**Hand-over after visit: pocket feeler gauge set**

The customer supplies tools to engine and machine repair workshops. Their fitters check valve, piston and contact gaps, often one-handed in an engine bay. They want a folding feeler gauge set that lives in an overall pocket and locks, so the chosen blade doesn't fold away in use. Plan for 20,000 sets a year.

What they need:

- Nine blades, matching their service sheets: 0.0015, 0.002, 0.003, 0.004, 0.006, 0.008, 0.010, 0.012 and 0.015 in.
- Thickness true within 0.005 mm up to 0.006 in, and within 0.012 mm above that.
- Some gaps lie between walls 14 mm apart, and up to 55 mm deep. The blade must get there before the handle touches.
- Any blade, or several stacked, can be used at any angle and to either side, for left- and right-handed fitters.
- Blades must come out with oily fingers, without using a fingernail.
- Locking and freeing by fingers alone. Once locked, the thickest blade must hold its angle against 1 N pushed sideways at its tip.
- Folded size no more than 100 x 18 x 14 mm, everything included. Mass under 50 g.
- Thin blades get creased. A workshop must be able to change one at the bench without destroying anything or sending the set back.
- It will meet engine oil, fuel, sweat and damp toolboxes. Users wipe it with an oily rag.

We are a general small-metalware maker. In house we have turning, milling, presses, laser cutting, grinding, riveting and finishing. Regular suppliers cover moulding, die casting, cold heading, springs, etching, heat treatment, plating, rolled strip and standard fasteners.

**Design reasoning**

**What the gaps and the pocket demand**

The blades, or leaves, come first. The 14 mm space sets their width, and I take 12.7 mm. The 55 mm reach counts from whatever sticks out furthest at the pivot, so the leaf must be longer than the reach plus the lock's radius. A leaf 77 mm long with round ends, pivoted 6.35 mm from its heel, reaches 70.65 mm from the pivot.

The nine thicknesses add up to 61.5 thou, or 1.562 mm. At the brief's tolerances, five leaves can each be 0.005 mm out and four 0.012 mm out, so the stack can vary by 0.073 mm either way. The case and the lock must both accept that.

The load on the lock is 1 N at 70.65 mm, or 0.071 N m. It applies to the thickest leaf; the foils bend long before the lock matters.

**An open case, so leaves leave by either side**

A folded channel would make a one-piece case. With a 0.91 mm web it would be about 13.6 mm wide and would fit the pocket. But the web closes one edge, so leaves could swing out to one side only. I use two flat plates, joined at the far end by one rivet through a spacer, with both long edges open.

The plates are 86 x 12.7 mm. The rivet sits 75.8 mm from the pivot. The spacer's near edge is 72.6 mm from the pivot, so a leaf tip passes it with 1.9 mm to spare after pivot play, and every leaf can turn right round.

**Getting thin leaves out with oily fingers**

Leaves longer than the case would be easy to grab, but their tips would be creased in the pocket. Instead, both plates have a finger notch 3.4 mm deep and 19.5 mm long at the edge, centred 19 mm from the pivot. Pushing the leaf edges in by 3.4 mm moves the tips about 3.4 x 70.65 / 19 = 12.6 mm out of the other side. A soft fingertip gives somewhat less.

The thick leaves lie outside and the foils in the middle. From the rear, the order is 12, 8, 4, 2, 1.5, 3, 6, 10 and 15 thou.

**A lock that accepts a varying stack**

A cam lever would be quick. But once the leaves are pressed solid, a short pivot stretches only a few microns at working load, while the stack varies by 0.073 mm. One set would hardly clamp and the next would jam. A screw takes up the difference.

The spacer is 1.7 mm thick, which leaves 0.138 mm over the nominal stack. The nut closes that in 0.138 / 0.5 x 360 = 99 degrees, and half a turn back frees the leaves. The front plate is riveted, so it cannot turn with the nut and drag the chosen leaf off its angle.

The thread is M4 x 0.5. I take 0.3 N m as finger-tight and 0.12 as the friction coefficient:

- Clamp force: 300 / (0.08 + 0.255 + 0.45) = about 380 N, the terms being pitch, thread friction and friction under the nut.
- Holding torque: 2 faces x 0.12 x 380 x 3.75 mm = 0.34 N m, or 4.8 N at the tip.
- Pressure on the leaves: 380 N over the ring from 6.6 to 9 mm diameter = 13 MPa.

The nut is 16 mm across, so 0.3 N m needs about 19 N each from finger and thumb. Its 9 mm boss bears opposite the stud's 9 mm head and lifts the knurled rim 2.5 mm off the plate. The blind end covers the stud's tip.

**A pivot that foils cannot catch on**

A 0.038 mm leaf would drop into a thread groove. The leaves therefore turn on a smooth 4.6 mm shank, in 4.8 mm holes. The shank must end inside the front plate: it reaches 0.53 mm into it when locked and 0.39 mm when slack. A cone then leads down to the smaller thread, so leaves slide on without snagging.

A loose screw would need holding from behind and would fall out with the nut off. The stud has a hexagonal neck in the rear plate, spread cold into a countersink on the inner face. It finishes 0.06 mm below the face that the leaves lie on. The thread puts about 0.13 N m on the hexagon; I estimate that it bears about 0.6 N m, still to be tested.

**Changing a creased leaf**

The nut comes right off, and the front plate is sprung about 6 mm up, over the stud's tip. As a 75.8 mm cantilever 0.91 mm thick, it needs about 1.05 N/mm x 6 = 6.3 N. At the rivet hole the nominal stress is 6.3 x 75.8 / 1.32 = 360 MPa. Annealed stainless would stay bent; hard-rolled 301 yields at around 1,000 MPa or more and springs back. That settles the plate material. The sum leaves out the soft rivet, which the plate pries at about 6.3 x 79 / 3.2 = 156 N, off-centre under its head. Its bending must be worked out before release; if it yields, the rivet must be thicker or harder.

**Making 20,000 a year**

- **Leaves:** 301 strip, bought rolled to thickness and spring temper. Grinding or plating would spoil the measuring faces, so only the edges are brushed, in clamped packs, before passivation. Eight thicknesses are blanked to one outline, with die clearance of about a tenth of the thickness. The 0.038 mm strip would need a clearance under 0.004 mm, so that leaf is laser-cut from foil.
- **Plates:** blanked and pierced 301, tumbled and passivated. The rear plate is also countersunk.
- **Spacer:** stamped from 430 stainless strip, whose thickness sets the gap. Its 2.1 mm hole is 1.24 times the thickness, enough for a punch.
- **Stud:** cold-headed nickel silver with a rolled thread. It needs no plating, which staking could crack, and it resists galling on stainless.
- **Nut:** free-cutting steel, turned, knurled, tapped and parted from bar, crowned in a second set-up, then blackened.

The only bought part is the rivet, a 2 x 6 round-head in soft 304 stainless. With 3.52 mm of grip, its tail holds 7.8 mm³. The second head takes 6.7 mm³ and the hole clearance 1.1 mm³.

**Order of assembly**

1. Push the stud through the bare rear plate and stake it.
2. Place the spacer, then drop the leaves over the stud in order.
3. Add the front plate, notches in line, then fit and set the rivet.
4. Oil the thread and fit the nut.
5. Fan the leaves, check their sizes and try the lock.

**Check against the brief**

- **Nine sizes:** met.
- **Thickness accuracy:** to be tested on each batch of strip.
- **14 mm space:** met, 12.7 mm.
- **55 mm reach:** met, 62.5 mm beyond the nut's rim, with pivot play taken off and the leaf at 90 degrees or more to the case.
- **Any angle, either side, stacked:** met.
- **Oily fingers:** the notch gives the access; to be tested with users, who must also try the leaves and the lock one-handed.
- **Locking and freeing by fingers:** met at 0.3 N m, with about 19 N a side, at the nominal stack; freeing takes less, 380 x (0.45 + 0.255 - 0.08) = about 240 N mm. The thinnest stack stays open until the nut's mouth is deeper, and is then to be tested.
- **1 N at the tip:** met by calculation at 4.8 N at the nominal stack; oily leaves and the thinnest stack are to be tested.
- **Folded size:** met, 87.7 x 16 x 12.5 mm with the nut slackened half a turn.
- **Mass:** met, about 37 g.
- **Changing a leaf:** by hand, and the plate springs back; not yet shown for the rivet.
- **Oil, fuel, sweat and damp:** to be tested. The nut is the weak piece: blackened steel rusts if it is left dry. If it rusts in the test despite the oily rag, it must change to free-cutting stainless steel or a plated finish.
- **20,000 a year:** dies, heading and bar work suit it, but capacity isn't shown; the machine and assembly hours per set have to be worked out, laser-cut foils included.

Some trade-offs remain. Oiled foils cling together and may need parting by hand. The 0.2 mm pivot play can grow with the scatter of the holes; it shifts a leaf sideways but does not change its thickness. The nut can be lost once it is off. Its thread starts only 0.04 mm beyond the start of the stud's full thread. A stack at its thin limit, 0.073 mm under, takes the nut 0.03 mm into the run-out, and a set used with a leaf missing can bind there. The thin limit is no trade-off: the nut's mouth must be bored deeper by at least that 0.03 mm plus the scatter of the plates. A removed leaf must be replaced.

design.py (build123d, millimetres) builds the pieces and their assembly, and ends with product, the parts list, where each made piece names the folder of its shop programs. Its other words: bodies: what moves as one, the first standing still; joins: how the copies of a body hold; joints: a tree, each at 0 in the pose drawn; after: joints that move first; holds_by: the pair that keeps a setting, or hand, or load; stops: copies that meet at the end of a range; order: each copy with the way it comes from, and how far; show: about six seconds of the product at work; stands: false if it is held, hung or bolted down; set: formed after fitting; comes_out: pulls right out; yearly: how many are made in a year; spec: the ratings, loads, sizes and flows of such a product.

FILE: design.py
from math import atan, ceil, cos, degrees, radians, sin, tan

from build123d import *


# Leaves
THOU = 0.0254
WIDTH = 12.7  # the case takes the full width of the leaves
LEAF_LENGTH = 77
PIVOT_HOLE = 4.8
# Thickness in thou and angle from the case, rear to front: thick leaves shield the thin ones.
FAN = {12: 117.5, 8: 101, 4: 84, 2: 84, 1.5: 67.5, 3: 67.5, 6: 50, 10: 34, 15: 17.5}
STACK = sum(FAN) * THOU

# Case
CASE_LENGTH = 86
PLATE_T = 0.91  # hard-rolled strip, which springs back when the case is pinched or spread
EDGE_R = 0.3  # tumbled edges, drawn on the outer faces only
NOTCH_X = 19
NOTCH_R = 12.7
NOTCH_DEPTH = 3.4
NOTCH_BLEND = 3
RIVET_X = 75.8
SPACER_D = 6.35
SPACER_T = 1.7  # a little more than the stack

# Round-head rivet, DIN 660 2 x 6
RIVET_D = 2
RIVET_HOLE = 2.1
RIVET_HEAD_D = 3.5
RIVET_HEAD_H = 1.2
GRIP = 2 * PLATE_T + SPACER_T

# Pivot stud, staked into the rear plate; lengths count from under its head
STUD_HEAD_D = 9
STUD_HEAD_H = 1.5
STUD_HEAD_R = 0.5
PLAY = 0.2  # of the shank, and of the neck until it is staked, in their punched holes
KEY_AF = 5.6  # hexagon hole that keys the stud's neck in the rear plate
KEY_R = 0.5
SINK_D = 6.6  # countersink on the rear plate's inner face, into which the neck is spread
NECK_LENGTH = 0.85  # as staked: just under the face that the leaves lie on
SHANK_D = PIVOT_HOLE - PLAY
SHANK_LENGTH = 3  # ends inside the front plate, so the nut squeezes the stack
STUD_LENGTH = 8.4
THREAD_D = 4  # M4 x 0.5, ISO 261 fine
PITCH = 0.5
BLANK_D = 3.63  # what the thread is rolled up from: its pitch diameter in class 6g
LEAD_ANGLE = 30  # cone that leads the leaves from the thread onto the shank
LEAD_END = SHANK_LENGTH + (SHANK_D - BLANK_D) / 2 / tan(radians(LEAD_ANGLE))
THREAD_FROM = LEAD_END + PITCH
THREAD_CHAMFER = 0.3

# Lock nut
NUT_D = 16
NUT_H = 7.4
NUT_CROWN = 0.3
NUT_CHAMFER = 0.3
BOSS_D = 9  # bears on the front plate, opposite the stud's head
BOSS_H = 2.5
MOUTH_D = 6  # countersink that clears the stud's cone and the run-out of its thread
MOUTH_DEPTH = (MOUTH_D - THREAD_D) / 2
TAP_DEPTH = 5.8
TAP_DRILL = THREAD_D - PITCH
DRILL_DEPTH = 6.6
KNURL_TEETH = 80
KNURL_DEPTH = 0.2

# Heights in the assembly
REAR_Z = STUD_HEAD_H
STACK_Z = REAR_Z + PLATE_T
FRONT_Z = STACK_Z + STACK
NUT_Z = FRONT_Z + PLATE_T
LEAF_Z = {thou: STACK_Z + sum(list(FAN)[:i]) * THOU for i, thou in enumerate(FAN)}
# The tight nut bends the plates onto the stack, and they spring apart when it is slackened;
# here the front plate stays straight and sloped
FRONT_SLOPE = degrees(atan((SPACER_T - STACK) / RIVET_X))
TURNS_OFF = ceil((REAR_Z + STUD_LENGTH - NUT_Z - MOUTH_DEPTH) / PITCH)
NUT_FREE = 180  # degrees back from tight, at which the leaves swing freely


def make_leaf(thou):
    with BuildPart() as leaf:
        with BuildSketch():
            with Locations(((LEAF_LENGTH - WIDTH) / 2, 0)):
                SlotOverall(LEAF_LENGTH, WIDTH)
            Circle(PIVOT_HOLE / 2, mode=Mode.SUBTRACT)
        extrude(amount=thou * THOU)
    return leaf.part


def case_outline():
    """What both plates share: round ends, finger notch and rivet hole."""
    with BuildSketch() as outline:
        with Locations(((CASE_LENGTH - WIDTH) / 2, 0)):
            SlotOverall(CASE_LENGTH, WIDTH)
        with Locations((NOTCH_X, NOTCH_DEPTH - WIDTH / 2 - NOTCH_R)):
            Circle(NOTCH_R, mode=Mode.SUBTRACT)
        mouth = outline.vertices().filter_by_position(Axis.X, NOTCH_X - NOTCH_R, NOTCH_X + NOTCH_R)
        fillet(mouth, NOTCH_BLEND)
        with Locations((RIVET_X, 0)):
            Circle(RIVET_HOLE / 2, mode=Mode.SUBTRACT)
    return outline.sketch


def make_front_plate():
    with BuildPart() as plate:
        with BuildSketch():
            add(case_outline())
            Circle(PIVOT_HOLE / 2, mode=Mode.SUBTRACT)
        extrude(amount=PLATE_T)
        fillet(plate.faces().sort_by(Axis.Z)[-1].outer_wire().edges(), EDGE_R)
    return plate.part


def key_outline(across_flats):
    with BuildSketch() as key:
        RegularPolygon(across_flats / 2, 6, major_radius=False)
        fillet(key.vertices(), KEY_R)
    return key.sketch


def make_rear_plate():
    with BuildPart() as plate:
        with BuildSketch():
            add(case_outline())
            add(key_outline(KEY_AF), mode=Mode.SUBTRACT)
        extrude(amount=PLATE_T)
        fillet(plate.faces().sort_by(Axis.Z)[0].outer_wire().edges(), EDGE_R)
        with Locations((0, 0, PLATE_T)):
            CounterSinkHole(SHANK_D / 2, SINK_D / 2, counter_sink_angle=90)
    return plate.part


def make_spacer():
    with BuildPart() as spacer:
        with BuildSketch():
            Circle(SPACER_D / 2)
            Circle(RIVET_HOLE / 2, mode=Mode.SUBTRACT)
        extrude(amount=SPACER_T)
    return spacer.part


def make_rivet():
    """As set, with a round head at each end."""
    dome_r = (RIVET_HEAD_D**2 / 4 + RIVET_HEAD_H**2) / (2 * RIVET_HEAD_H)
    with BuildPart() as rivet:
        with BuildSketch(Plane.XZ):
            with BuildLine():
                axis = Line((0, RIVET_HEAD_H), (0, -GRIP - RIVET_HEAD_H))
                shank = Polyline((RIVET_HEAD_D / 2, 0), (RIVET_D / 2, 0),
                                 (RIVET_D / 2, -GRIP), (RIVET_HEAD_D / 2, -GRIP))
                RadiusArc(axis @ 0, shank @ 0, dome_r)
                RadiusArc(shank @ 1, axis @ 1, dome_r)
            make_face()
        revolve(axis=Axis.Z)
    return rivet.part


def stud_body():
    """The stud without its neck: head, shank, lead-in cone, run-out and thread."""
    head_r, shank_r, thread_r = STUD_HEAD_D / 2, SHANK_D / 2, THREAD_D / 2
    with BuildPart() as body:
        with BuildSketch(Plane.XZ):
            Polygon((0, -STUD_HEAD_H), (head_r, -STUD_HEAD_H), (head_r, 0), (shank_r, 0), (shank_r, SHANK_LENGTH),
                    (BLANK_D / 2, LEAD_END), (thread_r, THREAD_FROM), (thread_r, STUD_LENGTH), (0, STUD_LENGTH),
                    align=None)
        revolve(axis=Axis.Z)
        fillet(body.faces().sort_by(Axis.Z)[0].edges(), STUD_HEAD_R)
        chamfer(body.faces().sort_by(Axis.Z)[-1].edges(), THREAD_CHAMFER)
    return body.part


def make_pivot_stud():
    """As staked: the neck fills the rear plate's hexagon and its countersink."""
    root_r = SINK_D / 2 - PLATE_T
    with BuildPart() as stud:
        add(stud_body())
        extrude(key_outline(KEY_AF), amount=NECK_LENGTH)
        Cone(root_r, root_r + NECK_LENGTH, NECK_LENGTH, align=(Align.CENTER, Align.CENTER, Align.MIN))
    return stud.part


def make_lock_nut():
    rim_r, rim_top = NUT_D / 2, NUT_H - NUT_CROWN
    with BuildPart() as nut:
        with BuildSketch(Plane.XZ):
            with BuildLine():
                side = Polyline((0, NUT_H), (0, 0), (BOSS_D / 2, 0), (BOSS_D / 2 + BOSS_H, BOSS_H),
                                (rim_r - NUT_CHAMFER, BOSS_H), (rim_r, BOSS_H + NUT_CHAMFER),
                                (rim_r, rim_top - NUT_CHAMFER), (rim_r - NUT_CHAMFER, rim_top))
                TangentArc(side @ 0, side @ 1, tangent=(1, 0))
            make_face()
        revolve(axis=Axis.Z)
        with BuildSketch():
            with PolarLocations(rim_r, KNURL_TEETH):
                RegularPolygon(KNURL_DEPTH, 4)
        extrude(amount=NUT_H, mode=Mode.SUBTRACT)
        with Locations(-Plane.XY):
            Hole(TAP_DRILL / 2, DRILL_DEPTH)
            CounterSinkHole(THREAD_D / 2, MOUTH_D / 2, TAP_DEPTH, counter_sink_angle=90)
    return nut.part


if __name__ == "__main__":
    leaf_at = {thou: Location((0, 0, LEAF_Z[thou]), (0, 0, angle)) for thou, angle in FAN.items()}
    assembly = Compound(children=[
        Location((0, 0, REAR_Z)) * make_rear_plate(),  # Rear plate-1
        Location((RIVET_X, 0, STACK_Z)) * make_spacer(),  # Spacer-1
        Location((0, 0, FRONT_Z), (0, -FRONT_SLOPE, 0)) * make_front_plate(),  # Front plate-1
        Location((RIVET_X, 0, REAR_Z + GRIP)) * make_rivet(),  # Rivet-1
        leaf_at[12] * make_leaf(12),  # Leaf 12 thou-1
        leaf_at[8] * make_leaf(8),  # Leaf 8 thou-1
        leaf_at[4] * make_leaf(4),  # Leaf 4 thou-1
        leaf_at[2] * make_leaf(2),  # Leaf 2 thou-1
        leaf_at[1.5] * make_leaf(1.5),  # Leaf 1.5 thou-1
        leaf_at[3] * make_leaf(3),  # Leaf 3 thou-1
        leaf_at[6] * make_leaf(6),  # Leaf 6 thou-1
        leaf_at[10] * make_leaf(10),  # Leaf 10 thou-1
        leaf_at[15] * make_leaf(15),  # Leaf 15 thou-1
        Location((0, 0, REAR_Z)) * make_pivot_stud(),  # Pivot stud-1
        Location((0, 0, NUT_Z)) * make_lock_nut(),  # Lock nut-1
    ])

LEAF = {thou: f"Leaf {thou} thou" for thou in FAN}
SWING = {thou: f"swing {thou} thou".replace(".", "_") for thou in FAN}
CLAMPED = [f"{name}-1" for name in LEAF.values()] + ["Front plate-1"]
REACH, TIP_ANGLE = LEAF_LENGTH - WIDTH / 2, radians(FAN[15])

product = {
    "name": "Feeler gauge",
    "yearly": 20000,
    "stands": False,  # a pocket tool, held by its case
    "pieces": {
        **{name: {"folder": f"leaf_{thou}".replace(".", "_"), "material": "stainless spring steel 301",
                  "finish": "stainless steel"} for thou, name in LEAF.items()},
        "Front plate": {"folder": "front_plate", "material": "stainless spring steel 301", "finish": "stainless steel"},
        "Rear plate": {"folder": "rear_plate", "material": "stainless spring steel 301", "finish": "stainless steel"},
        "Spacer": {"folder": "spacer", "material": "stainless steel 430", "finish": "stainless steel"},
        # Like a pocket knife's pivot pin: staked cold with no plating to crack, and no galling on stainless
        "Pivot stud": {"folder": "pivot_stud", "material": "nickel silver", "finish": "nickel silver", "set": True,
                       "threads": [{"male": True, "d": THREAD_D, "pitch": PITCH,
                                    "from": [0, 0, THREAD_FROM], "to": [0, 0, STUD_LENGTH]}]},
        "Lock nut": {"folder": "lock_nut", "material": "free-cutting steel 11SMnPb30", "finish": "blackened steel",
                     "threads": [{"male": False, "d": THREAD_D, "pitch": PITCH,
                                  "from": [0, 0, MOUTH_DEPTH], "to": [0, 0, TAP_DEPTH]}]},
        # The rivet is named by its grip as set; it is bought with a plain tail
        "Rivet": {"bought": f"RIVET {RIVET_D}x{GRIP:g}", "material": "stainless steel 304", "finish": "stainless steel"},
    },
    "bodies": {
        "case": ["Rear plate-1", "Pivot stud-1", "Spacer-1", "Front plate-1", "Rivet-1"],
        "nut": ["Lock nut-1"],
        **{name: [f"{name}-1"] for name in LEAF.values()},
    },
    "joins": [["Pivot stud-1", "Rear plate-1", "stake"]],
    "joints": [
        # The nut is tight at 0. To change a leaf it comes right off, and the front plate is sprung over the stud's tip.
        {"name": "lock", "type": "screw", "on": "case", "moves": "nut", "at": [0, 0, NUT_Z], "axis": [0, 0, 1],
         "pitch": PITCH, "range": [0, 360 * TURNS_OFF], "comes_out": True,
         "holds_by": ["Lock nut-1", "Front plate-1"]},
        # The case is open along both edges, so each leaf turns right round.
        *[{"name": SWING[thou], "type": "hinge", "on": "case", "moves": LEAF[thou], "at": [0, 0, LEAF_Z[thou]],
           "axis": [0, 0, 1], "after": {"lock": NUT_FREE}, "holds_by": CLAMPED[i:i + 2]}
          for i, thou in enumerate(FAN)],
    ],
    "stops": [{"joint": "lock", "at": 0, "between": ["Lock nut-1", "Front plate-1"]}],
    # Finger-tight, the lock holds the thickest leaf against a push on the edge of its tip.
    "spec": {"loads": [{"joint": "lock", "newton_metres": 0.3},
                       {"on": "Leaf 15 thou-1", "newtons": 1, "way": [-sin(TIP_ANGLE), cos(TIP_ANGLE), 0],
                        "at": [REACH * cos(TIP_ANGLE), REACH * sin(TIP_ANGLE), LEAF_Z[15]]}]},
    "order": [
        # The stud is staked into the bare rear plate; the leaves go over it, and then the case is riveted.
        {"put": ["Rear plate-1"]},
        {"put": ["Pivot stud-1"], "from": [0, 0, -1], "travel": 10},
        *[{"put": [copy], "from": [0, 0, 1], "travel": 10} for copy in ("Spacer-1", *CLAMPED, "Rivet-1", "Lock nut-1")],
    ],
    "show": [
        {"move": {"lock": NUT_FREE}, "seconds": 0.6},
        {"move": {SWING[thou]: -angle for thou, angle in FAN.items()}, "seconds": 1.3},
        {"move": {SWING[10]: 180 - FAN[10]}, "seconds": 1.1},
        {"move": {"lock": 0}, "seconds": 0.8},
        {"move": {"lock": NUT_FREE}, "seconds": 0.6},
        {"move": {swing: 0 for swing in SWING.values()}, "seconds": 1.2},
        {"move": {"lock": 0}, "seconds": 0.5},
    ],
}
